Hand-over note: battery transfer cart for steel halls

The customer equips heavy fabrication halls and will place about 40 of these a year. They need a low, flat, battery-driven transfer cart that runs on plain concrete, with no rails, and carries long welded work from bay to bay. Their own fitters will look after it.

**Load**
- 10 t. Its centre may lie 750 mm off the middle lengthwise, or 250 mm across.
- Work bears on at least 4.5 x 2.2 m, no higher than 650 mm above the floor. Slings need 60 mm free under it.
- The crane often lands one end first. Up to 4 t may then rest anywhere on one end of the deck, even on a corner.

**Room and mass**
- At most 6 m long and 2.8 m wide, for the doors.
- At most 5.5 t empty, for the cranes that unload it.
- It drives over 40 mm hose bridges placed between its wheels.

**Driving**
- At least 12 m/min with full load, and it turns on the spot, empty or full.
- Floors are within 4 mm of flat under a loaded cart. Empty, it also crosses old halls where one wheel may stand in a 15 mm dip, and it must still steer there.
- Their fleet standard for this class is 48 V and 5 kW of drive power.
- One hour of actual driving per shift, then an overnight charge (12 h) from a 16 A mains socket.

**People**
- One operator walks with it and steers by radio, or by a lead where radio is banned.
- Anyone beside any corner must be able to stop it. It must also stop by itself for a person in its path, at either end.
- A dead cart must be movable without its own power.

The halls are dry and dusty, with mill scale on the floor.

## Design

## What reaches each wheel

I allow 4.8 t for the cart, so 14.8 t or 145 kN rolls. The drive axle lies 1,600 mm from the middle, the caster swivels 2,100 mm the other way, and the casters trail by 220 mm. With the load 750 mm toward the drives, each drive wheel bears (10 × 3,070 + 4.8 × 2,320) / 3,920 / 2 = 5.3 t. With it toward the casters, each caster bears (10 × 2,350 + 4.8 × 1,600) / 3,480 / 2 = 4.5 t.

## Turning on the spot at 650 mm high

| Choice | Alternative | Why it loses |
|---|---|---|
| Two driven wheels, two free casters | Four fixed wheels, steered by skidding | Scrub is about 0.6 × 145 kN × 1.85 m = 161 kN m. At 0.8 m from the middle that takes 201 kN of drive force, more than the cart weighs |
| Two casters | One central caster | With that caster swung away, a load on the corner tips the empty cart at 4.8 × 346 / 1,537 = 1.1 t |
| Girders cut away round the wheels | Full girders above them | 400 wheel + 335 girder + 90 deck and beams = 825 mm |
| Motors along the girders, on bevel reducers | Motors in line with the axles | Each reducer ends 343 mm from the centre line; motor, brake and encoder need 370 |
| Casters sprung downward only | Whole load on the springs | A 10 t load adds 21 kN per caster; at 97 N/mm the deck sinks 217 mm |

## A girder that thins over its wheels

Two box girders stand 1,600 apart, with 10 mm webs and 15 mm flanges, 335 deep in the middle. A load 250 off centre puts 64 kN on one of them. Taken as a point at mid-deck, that gives 64 × 1.6 × 2.1 / 3.7 = 58 kN m; over 1,470 cm³ this is 40 MPa.

The drive wheel runs between the webs and rises through a window in its pad. Over the caster only 33 mm of web remains above a 40 mm pad. With the caster trailing outward, 39 kN × 0.46 m = 18 kN m acts at the pad's inner end. Over 256 cm³ that is 70 MPa, against a yield of 235. A jolt on the end is worse: with the caster trailing inward, twice 4 t over one girder gives 78.5 × 0.69 = 54 kN m, or 212 MPa, and a corner's overhang adds to it. This section must be worked out together with the deck and side channel before release, and its top flange thickened if they relieve it too little. The webs stand on the pad, so wheel load enters them by compression.

Four load beams stand 75 mm above the mats. Slings pass between them.

## Drives: torque for the spin, not for the run

Each 2.5 kW motor gives 15.9 N m at 1,500 rpm. Through 125:1 at 94 % the wheel gets 1,870 N m, and twice that briefly. Together they pull 18.7 kN; rolling at an assumed 4 % takes 5.8 kN. The reducer is rated for 3,000 N m, and twice that briefly.

The spin is harder, because the casters must first be swung round. The drives give 2 × 3,740 / 0.2 × 0.8 = 30 kN m at peak. I estimate 24 kN m for a centred full load, and just over 30 for one 750 mm toward the casters. The long trail of 220 gives the drives leverage on the casters.

The wheel sits on a keyed axle between two spherical roller bearings. They take 26 kN each from the wheel, against a static rating of 375. The inner one is located and the outer floats 2 mm each way. A torque arm of 420 holds the reducer, with 3,740 / 0.42 = 8.9 kN on its rubber bush.

## Casters that follow the floor when empty

Each caster has twin 300 mm wheels in two swing arms, pinned to the fork. The fork's heels stand on a seat between the arms, so the deck neither sinks nor rocks on the springs. Where the floor falls away, a 15 kN spring halfway along the arms pushes the wheels down with 7.6 kN at first, through 19 mm. The swivel is a crossed roller ring, rated 281 kN static. Its seat is milled after welding, because weld pull would dish it.

## Pieces at 40 carts a year

| Family | Material | Process | What it asks of the shape |
|---|---|---|---|
| Webs, flanges, deck, skirts | S235 | Laser, some bent | Flat outlines, one bend radius per thickness |
| Wheel and tow pads | S235 | Plasma; caster seats milled after welding | Stock and access for the cutter |
| Edge frame, cross members, beams, posts, feet | S235 sections | Sawn | Square ends |
| Fork legs, swing arms, spring seats | S355 | Plasma; legs and arms bored | Flat plates; arms aligned on mandrels |
| Wheel cores, bearing housings | Cast steel | Sand cast, machined | Draft, fillets, stock on the foot |
| Axles, pivot pins | 42CrMo4 | Turned, ground | Drive axle's steps fall toward its ends |
| Sleeves, caps, guides | C45 | Turned | Round shapes |
| Stop-button pockets | PA12 | Powder printed | No tool for 160 a year |

Motors, reducers, brakes, encoders, tyres, bearings, cells and switchgear are bought.

## Battery, cables and stopping

Twenty-four 2 V gel cells of 275 Ah sit in a lift-out pan between the girders, in a bay of their own. Their gas leaves through two ducts and 24 holes of 25 mm, 118 cm² in all. The power tray fills the next bay.

Long runs of electric cable lie in steel conduits along girders and sills, and none crosses a caster. On the way to the drives, power runs above signal. Two stop loops join the panel stop, four corner buttons, the brake-release levers and both remote controls. A break opens the contactor and sets both brakes, except one that a lever holds open.

## Building it and reaching it again

1. Weld each girder upside down on its top flange, then join the two with cross members and the edge frame.
2. Add deck, beams, skirt frame and feet; mill the caster seats; paint.
3. Build drives and casters on the bench and bolt them up from below.
4. Fit the control box and sensors; lower in the power tray, then the battery; close hatches, mats and skirts; glue the rubber lips under the sills.

Four hatches of 83 kg, with threads for lifting eyes, open over the battery, power tray and drives.

## Check against the brief

| Target | Verdict |
|---|---|
| 10 t, off centre | To be tested. Straight ahead on a level floor, drive tyres bear 5.3 t of 7.5; caster tyres 2.2 of 3.9 if the twins share evenly, and an estimated 2.9 at most in a turn |
| 4 t on one end or corner | To be tested. With the near caster swung inward, the corner tips at 4.8 × 695 / 718 = 4.6 t. A crane's jolt can reach that, so feet under the caster-end corners, 50 off the floor, catch the cart. Under twice 4 t a foot takes (8 × 718 - 4.8 × 695) / 697 = 3.5 t, or 34 kN. That is 90 MPa in its post, which runs on through the side channel to the load beam. Under 4 t at its tip, the end beam alone would see about 215 MPa. Under twice 4 t, less the foot's push, 78.5 × 0.32 - 34 × 0.296 = 15 kN m acts on it; over 58 cm³ that is 259 MPa, past the yield of 235. The end channel, 2.5 times as stiff, shares this, which leaves about 75 in the beam and 130 in the channel. With the caster swung outward the foot stays clear, and the full 25 kN m puts about 124 in the beam and 216 in the channel. That is too near the yield for a guessed sharing, so the corner needs a proper frame calculation, and a thicker end channel if that confirms it. The drive end tips at 4.8 × 1,600 / 1,025 = 7.5 t and has no feet; under twice 4 t its corner posts, 72 off the floor, take (8 × 1,025 - 4.8 × 1,600) / 991 = 0.5 t |
| Bearing area, height, sling room | Met: 5,250 x 2,500, 575 high, 75 free |
| 6 x 2.8 m | Met: 5,253 over the weld beads, 2,526 over the stop buttons |
| 5.5 t empty | Met by estimate, 4.8 t; weigh the first |
| 40 mm hose bridges | To be tested: 70 under the skirts, but feet and lips come within 2 of the limit. In the old halls, a drive wheel in a 15 mm dip sinks its corner by 7.5 at mid-axle, 11.7 for the lean across and 4.7 for the lean along, 24 in all. With an estimated 3 for tyres and frame, 43 stay free; skirts at 50 would leave 23. The feet, at 50, sink by 5 at most there and by 4 on the level floors, which leaves 42. A rubber lip hangs down to 32 off the floor, to keep toes out; its glued leg, 4 thick under the sills, lies at 68 and leaves 41, the least that can't bend away. Tyre and frame sag must be measured, and the feet, and the sills with their lips, set higher if it exceeds the 3 |
| 12 m/min | Met: 12 rpm × 1.257 m = 15 m/min |
| Turn on the spot | Empty or centred: to be tested. Missed for a full load far toward the casters, which must be led into its turn along an arc. The spin needs a grip of 30 / 0.8 / 57 = 0.66 from the drive tyres, which then bear only 57 kN; at the 0.6 taken for scrub above they slip, so lower gearing would not help. Each caster must get four narrow wheels for its two wide ones, with no less tread in all, to scrub less as it swings. Two taper bearings of 29.75 and two seals of 10 don't fit a hub of 65, so hubs, bearings and axle must be worked out anew; a trial must show that this is enough |
| 4 mm floor, loaded | To be tested. At 5 mm I estimate 3.86 t on the worst caster tyre, almost its full rating |
| 15 mm dip, empty | Met at a caster, 19 mm; under a drive wheel, to be tested |
| 48 V, 5 kW | Met: 24 × 2 V, 2 × 2.5 kW |
| One hour's driving | To be tested: 275 × 0.8 / 120 A = 1.8 h, less at this fast discharge |
| 12 h charge | To be tested: 275 × 0.8 / 35 A = 6.3 h, plus the slow finish |
| Radio or lead | Met once the radio hand set and the pendant are bought: the cart has the receiver and the socket, and the key selects one |
| Stop at every corner | Missed for someone who can't bend down in time: four buttons, plus one on the panel, but the four sit only 208 mm above the floor. The edge named in the next row must let a leg stop it too |
| Stop for a person | Straight ahead, to be tested: one sensor per end, 0.3 to 3 m. Missed close to a corner, where it may not see someone. A pressure-sensitive edge in the stop loops must cross each end and wrap its corners, deep enough to yield while the cart stops. That depth has to be worked out from the brakes' delay and from a fully loaded stop on mill scale, both measured. In a spin the caster-end corners, 4.4 m from the middle of the drive axle, run 4.4 / 0.8 = 5.5 times as fast as the drive wheels, so the control board holds the wheels to 15 / 5.5 = 2.7 m/min in a spin. Round one standing wheel, the far corner runs 4.7 / 1.6 = 2.94 times as fast as the other wheel, which is held to 15 / 2.94 = 5.1. In every other arc too, the board keeps the corners to the speed of a straight run |
| Movable when dead | To be tested: two levers open the brakes, but towing must turn the motors through 125:1. The drive-end covers must come off first. As the brakes are then open, the cart is towed by a rigid bar, which comes with it as a loose part. Two M20 bolts hold the bar to a tapped pad behind either end channel; a fixed eye would jut out at knee height |
| Dust and mill scale | To be tested: lip seals guard the wheel bearings, but the running gear is open from below |

Other weak spots: a whole drive comes out only downward, the fuses are reached only with the load off, and the lifting lugs need a spreader.

## Casters that scrub, corners that can strike a leg

The four-wheel casters and the soft edges aren't yet in the model that follows. Both hold up its release: the edges because people stand at those corners, the casters because the brief asks for a spin with any full load. The frame calculations for a jolt on the caster end must also come first.

design.py (build123d, millimetres) builds the pieces and their assembly, and ends with product, the parts list, where each made piece names the folder of its shop programs. Its other words: bodies: what moves as one, the first standing still; joins: how the copies of a body hold; joints: a tree, each at 0 in the pose drawn; stops: copies that meet at the end of a range; couples: gears, screws, belts and cables; rolls: how it runs on the floor; springs: their two ends; cables: drawn only; order: each copy with the way it comes from, and how far; show: about six seconds of the product at work; along: threaded on before the wire is fixed; carries: the load of its use; yearly: how many are made in a year; spec: the ratings, loads, sizes and flows of such a product; drives: what moves each axis; tools: tool points with their payload; unit: two parts of one bought reducer or screw. Part 1 of 5:

FILE: design.py
"""Battery trackless transfer cart for 10 t: two driven wheels, two sprung twin-wheel swivel casters, four load beams.

x runs across the cart, y along it. The casters are at -y, the drives at +y, the controls at -x.
"""

import math

from build123d import *


# ---------------------------------------------------------------- main sizes
LENGTH, WIDTH, DECK_TOP, CLEARANCE = 5250, 2500, 500, 70  # a drive wheel in a dip of 15 sinks its corner by 24
PAYLOAD_KG = 10000  # for travel, its centre lies in a diamond round the middle, out to 850 along the cart and 300 across
SIDES = (-1, 1)
TRACK = 1600  # drive wheels and girders, centre to centre
AXLE_Y, SWIVEL_Y, SWIVEL_X = 1600, -2100, 780  # all six wheels stand under the girders

# ---------------------------------------------------------------- deck
MAT_T, MAT_NARROW, MAT_GAP = 5, 670, 4
DECK_T = 10
PLATE_TOP = DECK_TOP - MAT_T
FRAME_TOP = PLATE_TOP - DECK_T
BEAM_W, BEAM_H, BEAM_WALL, BEAM_R, BEAM_CAP_T = 150, 80, 5, 8, 5
BEAM_PITCH = (LENGTH - BEAM_W) / 3
BEAM_YS = [(k - 1.5) * BEAM_PITCH for k in range(4)]
BEAM_L = WIDTH - 2 * BEAM_CAP_T
BAY = BEAM_PITCH - BEAM_W
STITCH_L, STITCH_PITCH, STITCHES, STITCH_LEG, STITCH_CROWN = 100, 390, 7, 6, 1.5  # welds along the end beams' outer edges
HATCH_W, HATCH_PITCH, HATCH_GAP, HATCH_R = 1580, 550, 2, 20
HATCH_PAIR_YS = (0, 1500)  # two hatches over battery and power tray, two over the drives
HATCH_YS = [y + s * HATCH_PITCH / 2 for y in HATCH_PAIR_YS for s in SIDES]
HATCH_SCREW_X, HATCH_SCREW_Y = 760, 230
HATCH_EYE_X, HATCH_EYE_Y = 510, 150  # tapped M12 for lifting eyes
HATCH_RIB, HATCH_RIBS, HATCH_RIB_PITCH = (450, 40, 15), 7, 190

# ---------------------------------------------------------------- edge frame and grid
CHANNEL_H, CHANNEL_W, CHANNEL_T = 140, 65, 8
FRAME_LOW = FRAME_TOP - CHANNEL_H
BODY_END = LENGTH / 2 - 10  # the deck overhangs the ends
SIDE_BACK = WIDTH / 2 - CHANNEL_W
CROSS_YS = sorted([-1350, -850, *(y + k * HATCH_PITCH for y in HATCH_PAIR_YS for k in (-1, 0, 1))])  # each hatch lies on two
# The battery has a bay of its own. Its gas leaves under the deck, by two ducts through the right girder and 118 cm2 of holes in that side's channel
GAS_HOLE, GAS_HOLE_UP, GAS_HOLES, GAS_PITCH = 25, 42, 24, 40
DUCT_L, DUCT_PITCH, DUCT_PLAY = 270, 240, 0.2
LUG_Y, LUG_T, LUG_HOLE, LUG_HOLE_AT, LUG_FOOT = 2040, 15, 32, 26, 35
TOW_PAD, TOW_BOLT = (200, 100, 20), 60  # two M20 hold a rigid tow bar to either end

# ---------------------------------------------------------------- box girders
GIRDER_W, GIRDER_LOW, WEB_T, FLANGE_T = 260, 150, 10, 15
GIRDER_X = TRACK / 2
GIRDER_IN, GIRDER_OUT = GIRDER_X - GIRDER_W / 2, GIRDER_X + GIRDER_W / 2
GIRDER_CLEAR = GIRDER_W - 2 * WEB_T
WEB_TOP = FRAME_TOP - FLANGE_T
WEB_JOINT, FLANGE_JOINT, BOTTOM_JOINT = 650, 750, 800  # butt joints, staggered
WEB_END, FLANGE_END = BODY_END - CHANNEL_T, BODY_END - CHANNEL_W
WEB_NOSE = FRAME_LOW + 20  # lower edge where a web enters the end channel
DRIVE_KNEE_Y, CASTER_KNEE_Y, KNEE_ANGLE, KNEE_R, KNEE_LAP = 970, 1465, 30, 30, 130
TAIL_YS = (AXLE_Y + 190, 2410)  # the bottom flange behind the drive wheel
DIAPHRAGM_YS = [y for y in CROSS_YS if y < DRIVE_KNEE_Y]
DRIVE_RIB_YS = [AXLE_Y + s * 250 for s in SIDES]  # hold the webs square before and behind the wheel
SNIPE = 20

# ---------------------------------------------------------------- skirts and their frame
SKIRT_T, SKIRT_GAP = 3, 2
SKIRT_TOP = FRAME_LOW - SKIRT_GAP
SKIRT_END = BODY_END - SKIRT_T - 0.5
TUBE, TUBE_WALL, TUBE_R = 40, 3, 4
RIVET_HOLE, RIVET_BODY, RIVET_HEAD, RIVET_L, RIVET_THREAD = 9, 8.9, (9.9, 0.6), 13.9, 6.5  # blind rivet nuts M6; the skirts bear on their heads
SILL_Z, SILL_H, TOP_SCREW_Z, SEAM_SCREW, SKIRT_HOLE = 82, 20, 322, 9, 7.5  # the sills are flat tubes
SILL_LOW, SILL_TOP = SILL_Z - SILL_H / 2, SILL_Z + SILL_H / 2
FOOT_LOW = 50  # feet under the caster-end corners catch a cart that tips
LIP_T, LIP_H = 4, 40  # rubber lips under the sills keep toes out
POST_X, POST_Y = (face - SKIRT_T - RIVET_HEAD[1] - TUBE / 2 for face in (WIDTH / 2, BODY_END))
RECESS_Y, RECESS_W = -120, 450
RECESS = (RECESS_Y - RECESS_W / 2, RECESS_Y + RECESS_W / 2)
SEAM_YS = (-1680, 740)
POST_YS = (-2150, -1010, RECESS[0] - TUBE / 2, RECESS[1] + TUBE / 2, 1350, 2200)
END_POST_X = 620
SIDE_SILL_SCREWS = sorted([*POST_YS, *(y + s * SEAM_SCREW for y in SEAM_YS for s in SIDES)])
END_SILL_SCREWS = (-END_POST_X, -SEAM_SCREW, SEAM_SCREW, END_POST_X)
SIDE_SCREW_YS, END_SCREW_XS = (-POST_Y, *SIDE_SILL_SCREWS, POST_Y), (-POST_X, *END_SILL_SCREWS, POST_X)
VENT_YS, VENT_Z = (-1280, 2000), 200  # wheel-shaped vents
VENT_W, VENT_TOP, VENT_SHOULDER, VENT_SLIT = 206, 72, 36, 4
VENT_HUB, VENT_RING, VENT_RIM_R, VENT_NOTCH = 44, (55, 70), 92, (48, 26)
VENT_RIM_ARCS = ((166, 64), (236, 31), (273, 31), (310, 64))  # start and sweep
STOP_Y, STOP_Z = 2435, 208
POCKET_PLATE, POCKET_ROOM, POCKET_WALL, POCKET_FLOOR, POCKET_SCREWS = (105, 120, 4), (62, 72, 30), 3, 4, (86, 100)  # the head stands 9 proud, for a flat hand
WINDOW_R = 8
SENSOR_WINDOW, ALARM_WINDOW, INLET_WINDOW = (-165, 172, 70, 56), (230, 183, 86, 80), (300, 177, 70, 55)  # place, z, width, height
STAND_W, STAND_H, STAND_T, STAND_BACK = 56, 65, 6, 6
STAND_SCREW_X, STAND_SCREW_Z, STAND_EARTH_Z = 16, 57, 25
THIN_T = 2  # brackets and control box
SHELF_Z, SHELF_DEEP, SHELF_LIP, SHELF_SCREW = 70, 85, 47, 55
BRACKET_LINE = [(STAND_BACK - THIN_T / 2, SHELF_LIP), (STAND_BACK - THIN_T / 2, SHELF_Z - THIN_T / 2), (SHELF_DEEP, SHELF_Z - THIN_T / 2)]

# ---------------------------------------------------------------- drive unit, measured outward from the wheel's middle
# A tyre bears 7500 kg. With 10 t anywhere in its diamond it carries 5550 at most, and 6600 with one wheel 5 out of the others' plane.
WHEEL_D, WHEEL_W, TREAD_T, TREAD_EDGE = 400, 220, 20, 5
RIM_PILOT_L, RIM_PILOT_UNDER = 10, 1  # one end of each rim is under size, and starts the tyre square
BAND_T, BAND_PRESS = 5, 0.1  # the steel band of a press-on tyre; it comes 0.4 under size, and is drawn stretched
AXLE_Z = WHEEL_D / 2
CORE_D = WHEEL_D - 2 * (TREAD_T + BAND_T)
HUB_D, HUB_L, RIM_BORE, CORE_WEB, CORE_DRAFT, CORE_FILLET = 150, 230, 300, 34, 3, 10
SEAT_D, SEAT_PRESS = 95, 0.09
ROLLER_D, ROLLER_OD, ROLLER_W = 90, 160, 40  # spherical roller bearing 22218
JOURNAL_D = ROLLER_D + 0.02  # m6
COLLAR_D, SLEEVE_L, SLEEVE_BORE = 105, 32, ROLLER_D + 0.1
LOCATED_AT = -145  # wheel-side face of the inner bearing
FLOAT = 2  # end float of the outer bearing, each way
OUTER_AT = HUB_L / 2 + SLEEVE_L
HOLLOW_AT, HOLLOW_L, HOLLOW_D, HOLLOW_OD = LOCATED_AT - ROLLER_W - SLEEVE_L, 240, 70, 100
STUB_D = HOLLOW_D - 0.03
DRAW = 2  # shaft ends stand back, so that the end washers clamp
AXLE_STEPS = [(STUB_D, HOLLOW_AT - HOLLOW_L + DRAW, HOLLOW_AT + DRAW), (JOURNAL_D, HOLLOW_AT + DRAW, LOCATED_AT), (COLLAR_D, LOCATED_AT, -HUB_L / 2),
              (SEAT_D + SEAT_PRESS, -HUB_L / 2, HUB_L / 2 - DRAW), (JOURNAL_D, HUB_L / 2 - DRAW, OUTER_AT + ROLLER_W - DRAW)]  # diameter, from, to
REDUCER_AT = HOLLOW_AT - HOLLOW_L / 2
WHEEL_KEY, REDUCER_KEY = (25, 14, 140, 9, 5.4), (20, 12, 160, 7.5, 4.9)  # DIN 6885: width, height, length, depth in shaft, in hub
MOTOR_KEY, BRAKE_KEY = (8, 7, 50, 4, 3.3), (8, 7, 20, 4, 3.3)
END_TAP = (20, 2.5, 34, 42)  # thread, pitch, depth of thread, of hole
WASHER_D, WASHER_T, WASHER_HOLE, LOCK_T = 104, 12, 22, 4
LEAD = 1  # lead-in chamfers
HOUSING_AT, HOUSING_W, HOUSING_R, HOUSING_H, HOUSING_DRAFT, HOUSING_FILLET = 165, 70, 102, 105, 1, 12
FOOT_L, FOOT_T, FOOT_BOLT, FOOT_SPOT, FOOT_GRIP, FOOT_STOCK = 350, 30, 145, 40, 28, 3
WALL_W = -LOCATED_AT - (HOUSING_AT - HOUSING_W / 2)  # the housing's wall on the wheel side
SEAL_OD, SEAL_W = 130, 12  # the lips point outward, so that spent grease passes them
SEAL_SHOULDER_D, SEAL_SHOULDER_T = 118, 2
NIPPLE_Y, NIPPLE_TAP = 20, (8, 1, 10)
CAP_STEP = 2  # the seal cap's room ends this far inside the housing
CAP_D, CAP_T, CAP_ROOM, CAP_PCD, CAP_SCREWS, CAP_TAP = 198, 12, 142, 180, 6, (8, 1.25, 16, 20)
HOUSING_SEAT = ROLLER_OD + 0.04  # G7
SPIGOT_D, SPIGOT_L = ROLLER_OD - 0.1, HOUSING_W - WALL_W - ROLLER_W
DOME_D, DOME_H, DOME_T = 156, 26, 6
PAD_W, PAD_L, PAD_T, PAD_WINDOW_L = 450, 520, 25, 360
PAD_LOW = AXLE_Z + HOUSING_H
GUSSET, GUSSET_Y = (90, 120, 10), 40
SHEAR_KEY, SHEAR_LEAD, SHEAR_PLAY = (45, 25, 20), (5, 12), 1  # the keys lead a housing's foot onto its dowel
DOWEL_D, DOWEL_L, DOWEL_DRILL, DOWEL_SLIP, FOOT_DOWEL = 16, 32, 15.5, 16.1, 100  # the two housings' dowels set the wheel's toe
ARM_L, ARM_T, ARM_R, ARM_EYE_R, ARM_PCD, ARM_BOLTS = 420, 15, 115, 50, 190, 8  # the pin lies under the last cross member's web
BUSH_D, BUSH_OD, BUSH_L, BUSH_FLOAT = 20, 60, 80, 5  # the bush floats on its pin, each way
BUSH_SEAT = BUSH_OD - 0.08
TORQUE_LUG, TORQUE_LUG_TAIL, TORQUE_LUG_LAP, TORQUE_SLOT = (70, 15), 35, 120, (29, 20.3)  # the slot takes up the welded frame's error
TORQUE_PIN_L, TORQUE_WASHER_T = 120, 3  # shoulder screw ISO 7379, 20 x 120, M16
RATIO = 125
CASE_W, CASE_R, CASE_WALL, CASE_NOSE, CASE_BOSS = 200, 130, 16, 235, (150, 8)
ARM_AT = REDUCER_AT - CASE_W / 2 - ARM_T / 2
FLANGE_AT, FLANGE_SQUARE, FLANGE_PCD, FLANGE_SPIGOT = 260, 190, 215, 180  # IEC 100 B5, cut square
MOTOR_D, MOTOR_L, MOTOR_FLANGE_T, MOTOR_SHAFT, MOTOR_TAIL = 170, 270, 12, (28, 60), (25, 40)
MOTOR_GLAND = (110, 145)  # out from the axis, back from the flange
BRAKE_OD, BRAKE_L, BRAKE_PCD, BRAKE_FLANGE, BRAKE_DISC, BRAKE_PLATE, BRAKE_HUB, BRAKE_LEAD = 148, 63.9, 132, 9, 10, 8, (42, 25), 38
ENCODER_D, ENCODER_L, ENCODER_BORE, ENCODER_HUB, TETHER_T = 58, 36, 12, 22, 1.5
INPUT_SCREW_Z, ENCODER_SCREW_Z = -24, 12  # set screws, opposite the keys
PLUG_D, PLUG_L = 14, 10  # sockets on brake and encoder

# ---------------------------------------------------------------- brake release, for towing
# A lever behind each of the far end's covers pulls its brake's yoke by a Bowden cable, and stays past centre. Its switch lies in the stop loops.
YOKE_R, YOKE_T, YOKE_Z, YOKE_L, YOKE_BAR, YOKE_SWING = 77, 4, 48, 175, (10, 8), 8
YOKE_GATE, YOKE_CABLE, BOWDEN_D, PIVOT_D = 120, 165, 5, 8
RELEASE_Y, RELEASE_HOLES = 2330, [(0, -28), (0, 28)]
RELEASE_BLOCK, RELEASE_PIVOT, RELEASE_HUB, RELEASE_BAR, RELEASE_SWING, RELEASE_CABLE_Z = (70, 30, 50), (15, 0, 30), 14, (150, 10, 16), 90, 19

# ---------------------------------------------------------------- caster
# A tyre bears 3900 kg. With 10 t anywhere in its diamond and the casters at any angle it carries 2900 at most, and 3860 with one wheel 5 out of the others' plane.
# The long trail lets the drives swing the casters round for a spin from rest; a full load that lies far toward them is led into its turn along an arc.
CASTER_D, CASTER_W, TWIN, TRAIL = 300, 130, 140, 220  # twin: from wheel to wheel
CASTER_Z, CASTER_CORE_D = CASTER_D / 2, CASTER_D - 2 * (TREAD_T + BAND_T)
CASTER_HUB_L, CASTER_RIM_BORE, CASTER_WEB, CASTER_BORE, CUP_AT = 130, 210, 50, 100, 21
TAPER_BORE, TAPER_OD, TAPER_T, TAPER_B, TAPER_CW = 60, 110, 29.75, 28, 24  # taper roller bearing 32212
TAPER_ROLLER, TAPER_N, TAPER_ANGLE, TAPER_LEAN, TAPER_APEX, TAPER_S = 11.8, 19, 14.931, 13.126, -167.352, 187.151
CASTER_SEAL, CASTER_SEAL_AT = (80, TAPER_OD, 10), CUP_AT + 32
SWING_IN, SWING_T, SWING_H = TWIN, 25, 120  # the swing arms are welded on two mandrels, 0.3 wider at the axle, and the end bolt draws them up
SWING_OUT = SWING_IN + SWING_T
END_PLAY = 0.05  # of each pair of taper bearings
CONE_AT = CUP_AT + END_PLAY / 2
CASTER_SLEEVE_L, CASTER_SLEEVE_BORE = TWIN / 2 - CONE_AT - TAPER_T, TAPER_BORE + 0.1
SPACER_D, SPACER_L, SPACER_GROOVE = 72, 2 * (CONE_AT + TAPER_T - TAPER_B), (64, 8)
PIN_D, PIN_HEAD, AXLE_BORE, CUP_SEAT = TAPER_BORE - 0.03, (78, 12), TAPER_BORE + 0.25, TAPER_OD - 0.02
PIN_L = 2 * SWING_OUT - DRAW
GREASE_WAY, GREASE_HOLE, GREASE_GROOVE, NIPPLE_POCKET = 7, 5, (TWIN + 8, 8, 2), (24, 45)
FORK_LOW, FORK_D, FORK_FLATS, FORK_T, FORK_SEAT, FORK_PILOT = CASTER_D + 6, 325, 290, 30, (270, 3), 5
SLEW_D, SLEW_OD, SLEW_B, SLEW_PITCH, SLEW_ROLLER = 210, 380, 40, 297.3, 16  # bolted crossed roller ring
SLEW_N, SLEW_PCI, SLEW_PCO, SLEW_HOLE, SLEW_HEAD, SLEW_SINK = 16, 240, 350, 14, 20, 13
PILOT_D, RECESS_D = SLEW_D - 0.15, SLEW_OD + 0.1
SLEW_CLOCK = 180 / SLEW_N  # from the nipple to the first screw; the outer ring is turned by as much, so that its screws pass beside the legs
SLEW_TOP = FORK_LOW + FORK_T + FORK_SEAT[1] + SLEW_B
SWIVEL_PAD_D, SWIVEL_PAD_T, SWIVEL_RECESS, SWIVEL_RELIEF = 400, 26, 6, (320, 8)
RING_TAP = (12, 1.75, 22, 27)
SWIVEL_PAD_LOW = SLEW_TOP - SWIVEL_RECESS
CASTER_PAD_W, CASTER_PAD_L, CASTER_PAD_T = 420, 480, 40  # it is let into the girder's webs
SWIVEL_SEAT_D, SWIVEL_SEAT_DEEP = 410, 2  # milled flat in the caster pad once the frame is welded
SWIVEL_SEAT_Z = SWIVEL_PAD_LOW + SWIVEL_PAD_T
CASTER_PAD_LOW = SWIVEL_SEAT_Z - SWIVEL_SEAT_DEEP
CASTER_PAD_ENDS = [a * CASTER_PAD_L / 2 - SWIVEL_Y for a in SIDES]  # from the cart's middle
DRIVE_EDGE, CASTER_EDGE = PAD_LOW + PAD_T, CASTER_PAD_LOW + 12  # the webs' lower edge over the drive wheel, and beyond the caster's pad
# Cross members and outriggers: their y, and the way that they open. The first two stand with their backs to the caster pads.
MEMBERS = [(SWIVEL_Y + a * (CASTER_PAD_L + CHANNEL_W) / 2, a) for a in SIDES] + [(y, math.copysign(1, y)) for y in CROSS_YS]
OUTRIGGERS = [(y, way) for y, way in MEMBERS if y]  # the middle is left open for the gas and the isolator's cables

# ---------------------------------------------------------------- caster's suspension
# The axle lies in two swing arms, pinned to the fork's legs. Empty or loaded, the legs' heels stand on the seat between the arms, so the deck neither sinks nor rocks.
# Where the floor falls away, the spring pushes the wheels down by as much as 20, with 7.6 to 5.6 kN; this keeps the drive wheel across the diagonal on the floor too.
PIVOT_AHEAD = 220  # of the swivel's axis, level with the axle
SWING_L = PIVOT_AHEAD + TRAIL
LEG_IN, LEG_T, LEG_TOP_W, LEG_R = 80, 30, 170, 60  # fillets of 10 all round, with 20 of land or more
HEEL, HEEL_RELIEF, HEEL_BACK = (15, 55), 12, 40  # from and to, behind the swivel's axis
PLAIN_D, PLAIN_OD, PLAIN_B, PLAIN_C, PLAIN_SPHERE = 50, 75, 35, 28, 66  # spherical plain bearing GE 50
PLAIN_SEAT, LEG_SHOULDER_D, LEG_SHOULDER_T = PLAIN_OD - 0.02, 68, 3
PLAIN_AT = LEG_IN + LEG_SHOULDER_T + PLAIN_C / 2
PIVOT_PIN_D, PIVOT_PIN_L, PIVOT_PIN_OUT, PIVOT_BORE, PIVOT_PLAY = PLAIN_D - 0.03, 360, 23, PLAIN_D + 0.25, 0.5
PIVOT_SPACER_D, PIVOT_SPACER_L = 62, SWING_IN - PIVOT_PLAY - PLAIN_AT - PLAIN_B / 2
KEEPER, KEEPER_FLAT, KEEPER_PITCH, KEEPER_SLOT = (30, 110, 10), 17, 80, 10.5
SPRING_SEAT, SPRING_SEAT_T, SPRING_SEAT_HOLE = (-120, 60), 40, 60  # from and to, behind the swivel's axis; fillets of 10 all round each end
COIL_WIRE, COIL_OD, COIL_TURNS, COIL_FREE, COIL_FITTED = 18, 100, 5, 195, FORK_LOW - CASTER_Z  # 390 N/mm, 15 kN as fitted
GUIDE_D, GUIDE_L, GUIDE_NECK, GUIDE_TAP = 60, 208, (45, 64), (20, 2.5, 60, 68)  # its lower bolt is long enough to draw the spring up, and to let it go

# ---------------------------------------------------------------- battery and power tray
BATTERY_Y, TRAY_Y = HATCH_YS[:2]
ANGLE_W, ANGLE_H, ANGLE_T, ANGLE_L, ANGLE_TOP = 50, 75, 10, 1040, 230
ANGLE_BOLT_X, ANGLE_BOLT_YS = 646, [y + k * 120 for y in (BATTERY_Y, TRAY_Y) for k in (-1, 0, 1)]
CELL, CELL_GAP, CELLS_IN_ROW, POLE_D, POLE_H, POLE_TAP = (101, 198, 340), 1, 12, 24, 20, 20
CELL_PITCH, POLE_Y = CELL[0] + CELL_GAP, (CELL[1] - CELL[0]) / 2
LINK_W, LINK_T, LUG_L = 26, 5, 36
PAN_LOW, PAN_TOP, PAN_T = 60, 220, 4
EAR_X, EAR_Y, EAR_Z, EAR_W, EAR_T, EAR_HOLE = 628, 160, 430, 60, 8, 30  # the battery lifts out whole, on a spreader
CELL_LOW = PAN_LOW + PAN_T
CELL_TOP = CELL_LOW + CELL[2]
CELL_XS = [(k - (CELLS_IN_ROW - 1) / 2) * CELL_PITCH for k in range(CELLS_IN_ROW)]
CELL_YS = [BATTERY_Y + s * (CELL[1] + CELL_GAP) / 2 for s in (1, -1)]
PAN_IN_X, PAN_IN_Y = CELLS_IN_ROW * CELL_PITCH / 2, CELL[1] + CELL_GAP + PAN_T
PAN_L, PAN_END_W, TRAY_HALF = 2 * PAN_IN_X, 2 * (PAN_IN_Y + PAN_T), 662
PAN_R = PAN_T + 1
PAN_LINE = [(s * (PAN_IN_Y + PAN_T / 2), z) for s, z in ((-1, PAN_TOP - PAN_LOW), (-1, PAN_T / 2), (1, PAN_T / 2), (1, PAN_TOP - PAN_LOW))]
PAN_END_LINE = [(PAN_T / 2, 0), (PAN_T / 2, ANGLE_TOP + PAN_T / 2 - PAN_LOW), (TRAY_HALF - PAN_IN_X, ANGLE_TOP + PAN_T / 2 - PAN_LOW)]
STRAP_W, STRAP_LEG = 40, 620
STRAP_RISE = CELL_TOP - ANGLE_TOP - PAN_T
STRAP_LINE = [(-TRAY_HALF, PAN_T / 2), (-STRAP_LEG, PAN_T / 2), (-STRAP_LEG, STRAP_RISE + PAN_T / 2), (STRAP_LEG, STRAP_RISE + PAN_T / 2), (STRAP_LEG, PAN_T / 2), (TRAY_HALF, PAN_T / 2)]
TRAY_W, TRAY_T, TRAY_LIP = 460, 3, 25
TRAY_Z = ANGLE_TOP + TRAY_T
TRAY_LINE = [(s * (TRAY_W - TRAY_T) / 2, z) for s, z in ((-1, TRAY_LIP), (-1, TRAY_T / 2), (1, TRAY_T / 2), (1, TRAY_LIP))]
BASE_T = 8  # mounting flanges of the bought units
CONNECTOR, FUSE, CHARGE_FUSE, SMALL_FUSE, RESISTOR = (-575, 210), (-575, 374), (-520, 374), (-450, 438), (-450, 290)
CONTACTOR = (-365, 380)  # 500 from the nearest cell's valve, and behind a cross member
STRIP, CONVERTER, METER_FUSE, CHARGER, EARTH = (-85, 330), (30, 320), (112, 400), (230, 365), (370, 400)
CONTROLLERS = ((-215, 340), (470, 340))
CONNECTOR_HALF, CONNECTOR_Z, CONNECTOR_POLE, CONNECTOR_HOLES = (56, 70, 26), 44, 12, [(-38, 0), (38, 0)]
CONNECTOR_NOSE, CONNECTOR_GRIP = (46, 18, 30), 0.05  # the contacts' grip is drawn on the nose
FUSE_HOLES, SMALL_FUSE_HOLES, ISOLATOR_HOLES, CONTACTOR_HOLES, STRIP_HOLES, CONVERTER_HOLES = ([(0, -y), (0, y)] for y in (73, 45, 60, 65, 106, 91))
CHARGER_HOLES, CONTROLLER_HOLES = ([(a * x, b * y) for a in SIDES for b in SIDES] for x, y in ((70, 111), (66, 106)))
FUSE_STUD, SMALL_FUSE_STUD, ISOLATOR_STUD, CONTACTOR_STUD, CONTROLLER_STUD, STUD_D = (42, 52), (22, 32), (35, 80), (36, 105), (35, 78), 10  # from the middle, height
ISOLATOR_AT = (-210, 300)  # y and z on the left girder's outer web: the hand reaches it over the control box
WEB_HOLES = [(FUSE[1] + FUSE_STUD[0], z) for z in (350, 390)]  # its two cables pass through that girder
CONTROLLER_STUD_Y, CONTROLLER_H, CONTROLLER_PLUG_Z, CONTROLLER_PLUG_END, CONTROLLER_PLUGS, SIGNAL_PLUG = -65, 58, 38, 110, ((-35, 30), (15, 16)), (45, 70, 10)
STRIP_H, CONVERTER_H, CHARGER_H, CHARGER_W = 35, 46, 85, 170
TRAY_UNITS = [(CONNECTOR, CONNECTOR_HOLES), (FUSE, FUSE_HOLES), (CHARGE_FUSE, FUSE_HOLES), (SMALL_FUSE, SMALL_FUSE_HOLES), (RESISTOR, SMALL_FUSE_HOLES), (METER_FUSE, SMALL_FUSE_HOLES),
              (CONTACTOR, CONTACTOR_HOLES), (STRIP, STRIP_HOLES), (CONVERTER, CONVERTER_HOLES), (CHARGER, CHARGER_HOLES), *((c, CONTROLLER_HOLES) for c in CONTROLLERS)]
TRAY_SCREWS = [(x + u, y + v) for (x, y), holes in TRAY_UNITS for u, v in holes]
CROSSING_YS = (85, INLET_WINDOW[0])  # control trunk and mains lead, under the left girder
TRAY_GLANDS = (*((STRIP[0] + 50 * k, CROSSING_YS[0]) for k in range(3)), (EARTH[0], CROSSING_YS[1]))  # 24 V, signals, meter, mains
EARTH_WASHER_T, EARTH_LUG_T, EARTH_LUG_L = 0.7, 1, 22
CONDUIT_D, CONDUIT_WALL, CONDUIT_DRIVE, CONDUIT_SHORT, CONDUIT_LONG = 32, 2, 240, 600, 1800
CONDUIT_BORE = CONDUIT_D - 2 * CONDUIT_WALL
GROMMET_BORE, GROMMET_SQUEEZE, GROMMET_L, GROMMET_RIM = 24, 0.6, 12, (31.5, 2)
CONDUIT_X, CONDUIT_Y, CONDUIT_ZS = GIRDER_IN - CONDUIT_D / 2, 660, (290, 230)  # power above signal
CROSSING_X, CROSSING_Z = -600, GIRDER_LOW - CONDUIT_D / 2
SILL_CONDUIT_X, SILL_CONDUIT_Y = POST_X - (TUBE + CONDUIT_D) / 2, 1500
SILL_RUN_Z = CLEARANCE + CONDUIT_D / 2  # conduits and cables along the sills
END_CONDUIT_X, END_CONDUIT_Y = 750, POST_Y - (TUBE + CONDUIT_D) / 2
JUNCTION, JUNCTION_SCREW, JUNCTION_EAR, JUNCTION_UP = (120, 55, 40), 75, 4, 8  # the box's middle lies above its screws
JUNCTION_TOP = SILL_Z + JUNCTION_UP + JUNCTION[2] / 2

# ---------------------------------------------------------------- control box
BOX_X, BOX_W, BOX_D, BOX_H, BOX_LIP, BOX_END_T = -1205, 420, 200, 151, 20, 5
GASKET_T, GASKET_GAP, GASKET_END = 3, 2, 10  # foam, squeezed by a third
BOX_LINE = [(BOX_LIP, BOX_H - THIN_T / 2), (THIN_T / 2, BOX_H - THIN_T / 2), (THIN_T / 2, THIN_T / 2), (BOX_D - THIN_T / 2, THIN_T / 2),
            (BOX_D - THIN_T / 2, BOX_H - THIN_T / 2), (BOX_D - BOX_LIP, BOX_H - THIN_T / 2)]
COVER_HALF, COVER_LOW = BOX_W / 2 + BOX_END_T + 1.5 * THIN_T, BOX_H + GASKET_GAP
COVER_LINE = [(-COVER_HALF, -BOX_H + 1), (-COVER_HALF, THIN_T / 2), (COVER_HALF, THIN_T / 2), (COVER_HALF, -BOX_H + 1)]
COVER_SCREWS = [(x, y) for x in (12, BOX_D - 12) for y in (-170, 170)]
PANEL_HOLE, GLAND_HOLE = 22.3, 20.2
PANEL = {"stop": (0, 66), "meter": (0, 120), "key": (90, 74), "lamp": (160, 80), "socket": (160, 32), "start": (-90, 66), "horn": (-155, 66)}  # along the box, height
GLANDS = {"near": (-190, 113), "radio": (35, 113), "far": (190, 113), "power": (190, 64), "signal": (30, 64), "meter": (-120, 113)}
BEARER_YS, BEARER_W, BEARER_T, BEARER_RISE, BEARER_SCREWS = (-130, 130), 50, 6, 130, (40, 170)
BEARER_R = 8
BEARER_L = POST_X - TUBE / 2 - GIRDER_OUT
BEARER_LINE = [(0, -BEARER_T / 2), (BEARER_L - BEARER_T / 2, -BEARER_T / 2), (BEARER_L - BEARER_T / 2, BEARER_RISE)]
RECEIVER_AT, RECEIVER, RECEIVER_SCREW, RECEIVER_EAR = (55, 115), (70, 150, 60), 84, 3
BOARD, BOARD_AT, BOARD_HOLES, STANDOFF_H = (260, 100, 2), 100, (124, 88), 10
BOARD_PLUGS = {"near": (-102, -41), "far": (-68, -41), "signal": (GLANDS["signal"][0], -41), "power": (96, -41), "relay": (35, -2), "contact": (95, 0),
               "panel": (-70, 41), "key": (-22, 41), "radio": (GLANDS["radio"][0], 41), "pendant": (85, 41)}
RELAY_AT, RELAY, RELAY_HOLES = (167, -35), (22.5, 99, 114), (16, 116)  # the safety relay
STANDOFFS = ([(BOARD_AT + a * BOARD_HOLES[1] / 2, b * BOARD_HOLES[0]) for a in SIDES for b in (-1, 0, 1)]
             + [(RELAY_AT[0] + a * RELAY_HOLES[0] / 2, RELAY_AT[1] + b * RELAY_HOLES[1] / 2) for a in SIDES for b in SIDES])
CONTACTS_DEEP, LAMP_DEEP = 47, 40

CLEAR = {3: 3.2, 4: 4.5, 5: 5.5, 6: 6.6, 8: 9, 10: 11, 12: 13.5, 20: 22}  # clearance holes
CLINCH = {4: (5.4, 7.9, 2), 5: (6.4, 8.7, 2), 6: (8.7, 11, 4)}  # self-clinching nuts: hole, body, height
ON, UNDER = (Align.CENTER, Align.CENTER, Align.MIN), (Align.CENTER, Align.CENTER, Align.MAX)
X, Y, Z = Vector(1, 0, 0), Vector(0, 1, 0), Vector(0, 0, 1)


def at(origin, z=Z, x=None, y=None):
    """A place: where a piece's origin lies, and where its z and its x or y point."""
    x = y.cross(z) if y is not None else x if x is not None else X if abs(z.X) < 0.5 else Y
    return Plane(origin, x, z).location


def circle_of(pcd, count, start=0):
    return [(pcd / 2 * math.cos(a), pcd / 2 * math.sin(a)) for a in (math.radians(start + 360 * k / count) for k in range(count))]


def knee_top(foot, edge):
    """Where a girder's underside, sloping up from this foot, reaches this height."""
    return foot + (edge - GIRDER_LOW) / math.tan(math.radians(KNEE_ANGLE))


def knee_line(foot, *onward):
    """Middle line of the bottom flange from its butt joint round this foot, and through these points (from the cart's middle, height)."""
    low = GIRDER_LOW + FLANGE_T / 2
    return [(y - BOTTOM_JOINT, z - GIRDER_LOW) for y, z in ((BOTTOM_JOINT, low), (foot - KNEE_LEAD, low), *onward)]


KNEE_LEAD = FLANGE_T / 2 * math.tan(math.radians(KNEE_ANGLE / 2))
DRIVE_KNEE_LINE = knee_line(DRIVE_KNEE_Y, *((knee_top(DRIVE_KNEE_Y, DRIVE_EDGE) + run, DRIVE_EDGE + FLANGE_T / 2) for run in (-KNEE_LEAD, KNEE_LAP)))
# The caster knee's square end meets the pad's underside in a groove of 60 degrees, which is welded through from below.
CASTER_KNEE_Z = CASTER_PAD_LOW - FLANGE_T / 2 * math.cos(math.radians(KNEE_ANGLE))
CASTER_KNEE_LINE = knee_line(CASTER_KNEE_Y, (knee_top(CASTER_KNEE_Y - KNEE_LEAD, CASTER_KNEE_Z - FLANGE_T / 2), CASTER_KNEE_Z))


# ================================================================ sketches and features that several pieces share
def bent_section(line, thickness, radius):
    with BuildSketch(Plane.XZ) as section:
        with BuildLine():
            FilletPolyline(*line, radius=radius + thickness / 2)
        trace(line_width=thickness)
    return section.sketch


def hollow_section(w, h, wall, r):
    with BuildSketch() as section:
        RectangleRounded(w, h, r)
        RectangleRounded(w - 2 * wall, h - 2 * wall, r - wall, mode=Mode.SUBTRACT)
    return section.sketch


def half_section(*points):
    """A turned shape, as (radius, z)."""
    with BuildSketch(Plane.XZ) as section:
        with BuildLine():
            Polyline(*points, close=True)
        make_face()
    return section.sketch


def link_outline(r1, x, y, r2):
    """Two circles, at the origin and at (x, y), and the tangents between them."""
    way, spread = math.atan2(y, x), math.acos((r1 - r2) / math.hypot(x, y))
    on = lambda cx, cy, r, a: (cx + r * math.cos(way + a), cy + r * math.sin(way + a))
    with BuildSketch() as outline:
        with BuildLine():
            ThreePointArc(on(0, 0, r1, spread), on(0, 0, r1, math.pi), on(0, 0, r1, -spread))
            Line(on(0, 0, r1, -spread), on(x, y, r2, -spread))
            ThreePointArc(on(x, y, r2, -spread), on(x, y, r2, 0), on(x, y, r2, spread))
            Line(on(x, y, r2, spread), on(0, 0, r1, spread))
        make_face()
    return outline.sketch


def dowel_hole():
    """Reamed from z = 0 down for half a dowel, with a lead-in and the drill's point."""
    r, drill, deep = DOWEL_D / 2, DOWEL_DRILL / 2, DOWEL_L / 2 + 0.5
    with BuildPart() as hole:
        revolve(half_section((0, 0), (r + LEAD, 0), (r, -LEAD), (r, -deep), (drill, -deep), (0, -deep - drill / math.tan(math.radians(59)))), Axis.Z)
    return hole.part


def tapped_hole(d, pitch, thread, deep):
    """A blind tapped hole from z = 0 down, with the drill's point."""
    core = (d - pitch) / 2
    with BuildPart() as hole:
        revolve(half_section((0, 0), (d / 2, 0), (d / 2, -thread), (core, -thread), (core, -deep), (0, -deep - core / math.tan(math.radians(59)))), Axis.Z)
    return hole.part


def rims(part, radius):
    """The circular edges of this radius, from the lowest up."""
    return part.edges().filter_by(GeomType.CIRCLE).filter_by(lambda e: abs(e.radius - radius) < 0.004).sort_by(Axis.Z)


def plate(w, l, t, holes=(), d=0):
    with BuildPart() as piece:
        Box(w, l, t, align=ON)
        if holes:
            with Locations(*holes):
                Hole(d / 2)
    return piece.part


def channel(length):
    with BuildPart() as piece:
        with BuildSketch():
            Rectangle(CHANNEL_H, CHANNEL_W, align=(Align.CENTER, Align.MIN))
            with Locations((0, CHANNEL_T)):
                Rectangle(CHANNEL_H - 2 * CHANNEL_T, CHANNEL_W, align=(Align.CENTER, Align.MIN), mode=Mode.SUBTRACT)
        extrude(amount=length / 2, both=True)
    return piece.part


def square_tube(low, high, seats, h=TUBE):
    """Skirt frame tube along z, flatter for the sills; seats: (mouth, outward direction) of each rivet nut."""
    with BuildPart() as piece:
        extrude(Plane.XY.offset(low) * hollow_section(TUBE, h, TUBE_WALL, TUBE_R), high - low)
        with Locations(*[at(mouth, out) for mouth, out in seats]):
            Cylinder(RIVET_HOLE / 2, TUBE_WALL + 1, align=UNDER, mode=Mode.SUBTRACT)
    return piece.part


def ring(od, bore, length, lead=LEAD):
    with BuildPart() as piece:
        Cylinder(od / 2, length, align=ON)
        Hole(bore / 2)
        if lead:
            chamfer(piece.edges().filter_by(GeomType.CIRCLE), lead)
    return piece.part


def folded(line, thickness, radius, width, holes=()):
    """Bent sheet: its middle line in x and z, its width along y; holes: (mouth, outward direction, diameter)."""
    with BuildPart() as piece:
        extrude(bent_section(line, thickness, radius), width / 2, both=True)
        for mouth, out, d in holes:
            with Locations(at(mouth, out)):
                Cylinder(d / 2, thickness, align=UNDER, mode=Mode.SUBTRACT)
    return piece.part


# ================================================================ girders
WEB_MIDDLE = (GIRDER_LOW + WEB_TOP) / 2
ISOLATOR_TAPS = [(ISOLATOR_AT[0] + y, ISOLATOR_AT[1] - WEB_MIDDLE) for _, y in ISOLATOR_HOLES]
DUCT_YS = [BATTERY_Y + s * DUCT_PITCH / 2 for s in SIDES]


def make_middle_web():
    """The right girder's, notched for the gas ducts."""
    with BuildPart() as web:
        with BuildSketch():
            Rectangle(2 * WEB_JOINT, WEB_TOP - GIRDER_LOW)
            with Locations(*[(y, WEB_TOP - WEB_MIDDLE) for y in DUCT_YS]):
                RectangleRounded(BEAM_W + 2 * DUCT_PLAY, 2 * (BEAM_H + DUCT_PLAY), BEAM_R, mode=Mode.SUBTRACT)
        extrude(amount=WEB_T)
    return web.part


def make_gas_duct():
    with BuildPart() as duct:
        extrude(hollow_section(BEAM_W, BEAM_H, BEAM_WALL, BEAM_R), DUCT_L / 2, both=True)
    return duct.part


def make_cable_web():
    """The left girder's middle web."""
    with BuildPart() as web:
        Box(2 * WEB_JOINT, WEB_TOP - GIRDER_LOW, WEB_T, align=ON)
        with Locations(*[(y, z - WEB_MIDDLE) for y, z in WEB_HOLES]):
            Hole(CONDUIT_BORE / 2)
        with Locations(*ISOLATOR_TAPS):
            Hole(6 / 2)
    return web.part


def end_web(bends, tail):
    """x runs from the butt joint toward the cart's end, y up from the girder's underside. The lower edge is round where the knee bends."""
    corners = [(WEB_JOINT, GIRDER_LOW), *bends, *tail, (WEB_END, WEB_TOP), (WEB_JOINT, WEB_TOP)]
    with BuildPart() as web:
        with BuildSketch() as outline:
            Polygon(*[(y - WEB_JOINT, z - GIRDER_LOW) for y, z in corners], align=None)
            fillet(outline.vertices().filter_by_position(Axis.X, 1, bends[-1][0] + 1 - WEB_JOINT), KNEE_R)
        extrude(amount=WEB_T)
    return web.part


def make_drive_web():
    return end_web([(DRIVE_KNEE_Y, GIRDER_LOW), (knee_top(DRIVE_KNEE_Y, DRIVE_EDGE), DRIVE_EDGE)], [(TAIL_YS[1], DRIVE_EDGE), (FLANGE_END - 40, WEB_NOSE), (WEB_END, WEB_NOSE)])


def make_caster_web():
    (near, far), seat = CASTER_PAD_ENDS, CASTER_PAD_LOW + CASTER_PAD_T
    slope_end = GIRDER_LOW + (near - CASTER_KNEE_Y) * math.tan(math.radians(KNEE_ANGLE))
    return end_web([(CASTER_KNEE_Y, GIRDER_LOW)], [(near, slope_end), (near, seat), (far, seat), (far, CASTER_EDGE), (WEB_END, CASTER_EDGE)])


FLANGE_Y, TAIL_Y = (FLANGE_JOINT + FLANGE_END) / 2, sum(TAIL_YS) / 2  # middles of the end flanges and the tail flange
MIDDLE_TAPS, DRIVE_TAPS = ([(HATCH_SCREW_X - GIRDER_X, y + s * HATCH_SCREW_Y - middle) for y in ys for s in SIDES] for ys, middle in ((HATCH_YS[:2], 0), (HATCH_YS[2:], FLANGE_Y)))
TAIL_TAPS = [(x, RELEASE_Y + y - TAIL_Y) for x, y in RELEASE_HOLES]


def make_middle_flange():
    return plate(GIRDER_W, 2 * FLANGE_JOINT, FLANGE_T, MIDDLE_TAPS, 10)


def make_end_flange():
    return plate(GIRDER_W, FLANGE_END - FLANGE_JOINT, FLANGE_T)


def make_drive_flange():
    return plate(GIRDER_W, FLANGE_END - FLANGE_JOINT, FLANGE_T, DRIVE_TAPS, 10)


def make_tail_flange():
    return plate(GIRDER_CLEAR, TAIL_YS[1] - TAIL_YS[0], FLANGE_T, TAIL_TAPS, 6)


def make_nose_flange():
    """Closes the girder from the caster's pad to the end channel."""
    return plate(GIRDER_CLEAR, WEB_END - CASTER_PAD_ENDS[1], FLANGE_T)


def make_bottom_flange():
    return plate(GIRDER_CLEAR, 2 * BOTTOM_JOINT, FLANGE_T)


def make_drive_knee():
    return folded(DRIVE_KNEE_LINE, FLANGE_T, KNEE_R, GIRDER_CLEAR)


def make_caster_knee():
    return folded(CASTER_KNEE_LINE, FLANGE_T, KNEE_R, GIRDER_CLEAR)


def diaphragm_from(edge):
    with BuildPart() as piece:
        with BuildSketch() as outline:
            Rectangle(GIRDER_CLEAR, WEB_TOP - edge - FLANGE_T, align=(Align.CENTER, Align.MIN))
            chamfer(outline.vertices(), SNIPE)  # the long seams run through, and the box is vented
        extrude(amount=WEB_T)
    return piece.part


def make_diaphragm():
    return diaphragm_from(GIRDER_LOW)


def make_drive_rib():
    return diaphragm_from(DRIVE_EDGE)


PAD_TAPS = [(a * HOUSING_AT, b * FOOT_BOLT) for a in SIDES for b in SIDES]
PAD_DOWELS = [(a * HOUSING_AT, a * FOOT_DOWEL) for a in SIDES]


def make_drive_pad():
    with BuildPart() as pad:
        with BuildSketch():
            RectangleRounded(PAD_W, PAD_L, 20)
            RectangleRounded(GIRDER_CLEAR, PAD_WINDOW_L, 15, mode=Mode.SUBTRACT)  # the wheel rises through it
        extrude(amount=PAD_T)
        with Locations(*PAD_TAPS):
            Hole(20 / 2)
        with Locations(*[at((x, y, 0), -Z) for x, y in PAD_DOWELS]):
            CounterSinkHole(DOWEL_SLIP / 2, DOWEL_SLIP / 2 + LEAD, counter_sink_angle=90)
    return pad.part


def make_gusset():
    w, h, t = GUSSET
    with BuildPart() as gusset:
        with BuildSketch():
            Polygon((SNIPE, 0), (w, 0), (w, SNIPE), (SNIPE, h), (0, h), (0, SNIPE), align=None)
        extrude(amount=t)
    return gusset.part


def make_shear_key():
    """x runs away from the housing's foot, y down from the pad."""
    (length, high, t), (lead_x, lead_y) = SHEAR_KEY, SHEAR_LEAD
    with BuildPart() as piece:
        with BuildSketch():
            Polygon((0, 0), (length, 0), (length, high), (lead_x, high), (0, high - lead_y), align=None)
        extrude(amount=t)
    return piece.part


# ================================================================ edge frame and deck
GAS_MOUTHS = [(-GAS_HOLE_UP, 0, (k - (GAS_HOLES - 1) / 2) * GAS_PITCH) for k in range(GAS_HOLES)]


def make_side_channel():
    return channel(2 * BODY_END)


def make_vent_channel():
    """The right side's channel."""
    with BuildPart() as piece:
        add(make_side_channel())
        with Locations(*[at(mouth, -Y) for mouth in GAS_MOUTHS]):
            Hole(GAS_HOLE / 2, CHANNEL_T)
    return piece.part


def make_end_channel():
    with BuildPart() as piece:
        add(channel(2 * SIDE_BACK))
        with Locations(*[at((0, 0, s * TOW_BOLT), -Y) for s in SIDES]):
            Hole(CLEAR[20] / 2, CHANNEL_T)
    return piece.part


def make_tow_pad():
    """Behind the end channel's web; tapped M20."""
    return plate(*TOW_PAD, [(s * TOW_BOLT, 0) for s in SIDES], 20)


def make_cross_member():
    return channel(2 * GIRDER_IN)


def make_outrigger():
    return channel(SIDE_BACK - GIRDER_OUT)


def make_lifting_lug():
    half, out = CHANNEL_H / 2 - CHANNEL_T, CHANNEL_W - CHANNEL_T
    with BuildPart() as lug:
        with BuildSketch():
            with BuildLine():
                Polyline((LUG_FOOT, half), (0, half), (0, -half), (LUG_FOOT, -half))
                ThreePointArc((LUG_FOOT, -half), (out, 0), (LUG_FOOT, half))
            make_face()
            with Locations((LUG_HOLE_AT, 0)):
                Circle(LUG_HOLE / 2, mode=Mode.SUBTRACT)
        extrude(amount=LUG_T)
    return lug.part


def make_torque_lug():
    """The pin is the origin; the lug reaches up the cross member's back and pulls on its web."""
    w, t = TORQUE_LUG
    back, seat = CROSS_YS[-1] - CHANNEL_W / 2 - AXLE_Y - ARM_L, FRAME_LOW - AXLE_Z
    with BuildPart() as lug:
        with BuildSketch() as outline:
            Polygon((-w / 2, -TORQUE_LUG_TAIL), (w / 2, -TORQUE_LUG_TAIL), (w / 2, seat), (back, seat), (back, seat + TORQUE_LUG_LAP), (-w / 2, seat + TORQUE_LUG_LAP), align=None)
            fillet(outline.vertices().group_by(Axis.Y)[0], 20)
            SlotOverall(*TORQUE_SLOT, mode=Mode.SUBTRACT)
        extrude(amount=t)
    return lug.part


ANGLE_TAPS = [(GIRDER_IN - ANGLE_BOLT_X, 0, y) for y in ANGLE_BOLT_YS]


def make_support_angle():
    with BuildPart() as angle:
        with BuildSketch():
            Rectangle(ANGLE_W, ANGLE_T, align=Align.MIN)
            Rectangle(ANGLE_T, ANGLE_H, align=Align.MIN)
        extrude(amount=ANGLE_L / 2, both=True)
        with Locations(*[at(mouth, -Y) for mouth in ANGLE_TAPS]):
            Hole(10 / 2, ANGLE_T)
    return angle.part


def deck_quarter(opening_ys):
    with BuildPart() as deck:
        with BuildSketch():
            Rectangle(WIDTH / 2, LENGTH / 2, align=Align.MIN)
            with Locations(*[(0, y) for y in opening_ys]):
                RectangleRounded(HATCH_W + 2 * HATCH_GAP, 2 * HATCH_PITCH + HATCH_GAP, HATCH_R + HATCH_GAP, mode=Mode.SUBTRACT)
        extrude(amount=DECK_T)
    return deck.part


def make_deck_plate():
    return deck_quarter(HATCH_PAIR_YS[:1])


def make_drive_deck_plate():
    return deck_quarter(HATCH_PAIR_YS)


HATCH_SCREWS, HATCH_EYES = ([(a * x, b * y) for a in SIDES for b in SIDES] for x, y in ((HATCH_SCREW_X, HATCH_SCREW_Y), (HATCH_EYE_X, HATCH_EYE_Y)))
HATCH_SINK = 22.4


def make_hatch():
    with BuildPart() as hatch:
        with BuildSketch():
            RectangleRounded(HATCH_W, HATCH_PITCH - HATCH_GAP, HATCH_R)
        extrude(amount=DECK_T)
        with Locations(*[(x, y, DECK_T) for x, y in HATCH_SCREWS]):
            CounterSinkHole(CLEAR[10] / 2, HATCH_SINK / 2, counter_sink_angle=90)
        with Locations(*HATCH_EYES):
            Hole(12 / 2)
    return hatch.part

def make_hatch_rib():
    return plate(*HATCH_RIB)


def make_load_beam():
    with BuildPart() as beam:
        extrude(hollow_section(BEAM_W, BEAM_H, BEAM_WALL, BEAM_R), BEAM_L / 2, both=True)
    return beam.part


def make_beam_cap():
    with BuildPart() as cap:
        with BuildSketch():
            RectangleRounded(BEAM_W, BEAM_H, 3)
        extrude(amount=BEAM_CAP_T)
    return cap.part


def make_stitch():
    """The bead in the groove between a beam's round corner and the deck's edge."""
    with BuildPart() as bead:
        with BuildSketch():
            with BuildLine():
                Polyline((0, -STITCH_LEG), (0, 0), (STITCH_LEG, 0), (STITCH_LEG, STITCH_LEG), (0, STITCH_LEG))
                ThreePointArc((0, STITCH_LEG), (-STITCH_CROWN, 0), (0, -STITCH_LEG))
            make_face()
            with Locations((BEAM_R, BEAM_R)):
                Circle(BEAM_R, mode=Mode.SUBTRACT)
        extrude(amount=STITCH_L / 2, both=True)
    return bead.part


def make_narrow_mat():
    return plate(WIDTH, MAT_NARROW - MAT_GAP, MAT_T)


def make_wide_mat():
    return plate(WIDTH, BAY - MAT_NARROW - MAT_GAP, MAT_T)


# ================================================================ skirt frame: a tube's +x wall faces outward
CORNER_SEATS = [(out * TUBE / 2 + Z * (z - SILL_LOW), out) for out in (X, Y) for z in (SILL_Z, TOP_SCREW_Z)]
POST_SEATS = [((TUBE / 2, 0, TOP_SCREW_Z - SILL_TOP), X)]
SEAM_SEATS = [((TUBE / 2, s * SEAM_SCREW, TOP_SCREW_Z - SILL_TOP), X) for s in SIDES]
SIDE_SILL_SEATS = [((TUBE / 2, 0, y), X) for y in SIDE_SILL_SCREWS]
END_SILL_SEATS = [((TUBE / 2, 0, x), X) for x in END_SILL_SCREWS] + [((-TUBE / 2, 0, s * JUNCTION_SCREW), -X) for s in SIDES]


def make_corner_post():
    return square_tube(0, FRAME_LOW - SILL_LOW, CORNER_SEATS)


def make_post():
    return square_tube(0, FRAME_LOW - SILL_TOP, POST_SEATS)


def make_seam_post():
    return square_tube(0, FRAME_LOW - SILL_TOP, SEAM_SEATS)


def make_side_sill():
    return square_tube(TUBE / 2 - POST_Y, POST_Y - TUBE / 2, SIDE_SILL_SEATS, SILL_H)


def make_end_sill():
    return square_tube(TUBE / 2 - POST_X, POST_X - TUBE / 2, END_SILL_SEATS, SILL_H)


def make_corner_foot():
    return plate(TUBE, TUBE, SILL_LOW - FOOT_LOW)


def make_foot_stub():
    """Carries a foot's post on through the side channel, up to the deck and load beam."""
    with BuildPart() as stub:
        extrude(hollow_section(TUBE, TUBE, TUBE_WALL, TUBE_R), CHANNEL_H - 2 * CHANNEL_T)
    return stub.part


def sill_lip(length):
    """Glued under a sill; x points outward and y up."""
    with BuildPart() as lip:
        with BuildSketch():
            Rectangle(TUBE, LIP_T, align=(Align.CENTER, Align.MAX))
            with Locations((TUBE / 2, 0)):
                Rectangle(LIP_T, LIP_H, align=(Align.MAX, Align.MAX))
        extrude(amount=length / 2, both=True)
    return lip.part


def make_side_lip():
    return sill_lip(2 * POST_Y - TUBE)


def make_end_lip():
    return sill_lip(2 * POST_X - TUBE)


def make_drive_conduit():
    return ring(CONDUIT_D, CONDUIT_BORE, CONDUIT_DRIVE, 0)


def make_short_conduit():
    return ring(CONDUIT_D, CONDUIT_BORE, CONDUIT_SHORT, 0)


def make_long_conduit():
    return ring(CONDUIT_D, CONDUIT_BORE, CONDUIT_LONG, 0)


STAND_TAPS = [(s * STAND_SCREW_X, STAND_SCREW_Z - STAND_H / 2) for s in SIDES]
STAND_EARTH = (0, STAND_EARTH_Z - STAND_H / 2)  # the mains earth meets the frame here


def make_stand():
    return plate(STAND_W, STAND_H, STAND_T, STAND_TAPS, 5)


def make_inlet_stand():
    with BuildPart() as stand:
        add(make_stand())
        with Locations(STAND_EARTH):
            Hole(6 / 2)
    return stand.part


BRACKET_HOLES = ([((STAND_BACK - THIN_T, s * STAND_SCREW_X, STAND_SCREW_Z), -X, CLEAR[5]) for s in SIDES]
                 + [((SHELF_SCREW, s * STAND_SCREW_X, SHELF_Z), Z, CLEAR[4]) for s in SIDES])
BEARER_HOLES = [((x + BOX_X + POST_X - TUBE / 2, 0, 0), Z, CLEAR[6]) for x in BEARER_SCREWS]


def make_bracket():
    return folded(BRACKET_LINE, THIN_T, THIN_T, STAND_W, BRACKET_HOLES)


def make_bearer():
    return folded(BEARER_LINE, BEARER_T, BEARER_R, BEARER_W, BEARER_HOLES)


# ================================================================ skirts: x runs along the cart's side or end, y up from the floor
def wheel_vent():
    half, slit = VENT_W / 2, VENT_SLIT
    with BuildSketch() as vent:
        Circle(VENT_RING[1])
        Circle(VENT_RING[0], mode=Mode.SUBTRACT)
        Rectangle(VENT_W, VENT_W, align=(Align.CENTER, Align.MIN), mode=Mode.SUBTRACT)
        Circle(VENT_HUB / 2)
        with Locations((0, VENT_TOP)):
            Rectangle(VENT_W, slit, align=(Align.CENTER, Align.MAX))
            Rectangle(*VENT_NOTCH, align=(Align.CENTER, Align.MAX))
        for start, sweep_angle in VENT_RIM_ARCS:
            SlotArc(Edge.make_circle(VENT_RIM_R, start_angle=start, end_angle=start + sweep_angle), slit)
        for s in SIDES:
            top, step = VENT_TOP - 2.5 * slit, half - VENT_RIM_R
            shoulder = [(half, top), (half - slit, top), (half - slit, VENT_SHOULDER + slit), (half - step - slit, VENT_SHOULDER + slit), (half - step - slit, VENT_SHOULDER), (half, VENT_SHOULDER)]
            Polygon(*[(s * x, y) for x, y in shoulder][::s], align=None)
    return vent.sketch


def pocket_seats(y):
    return [(y + a * POCKET_SCREWS[0] / 2, STOP_Z + b * POCKET_SCREWS[1] / 2) for a in SIDES for b in SIDES]
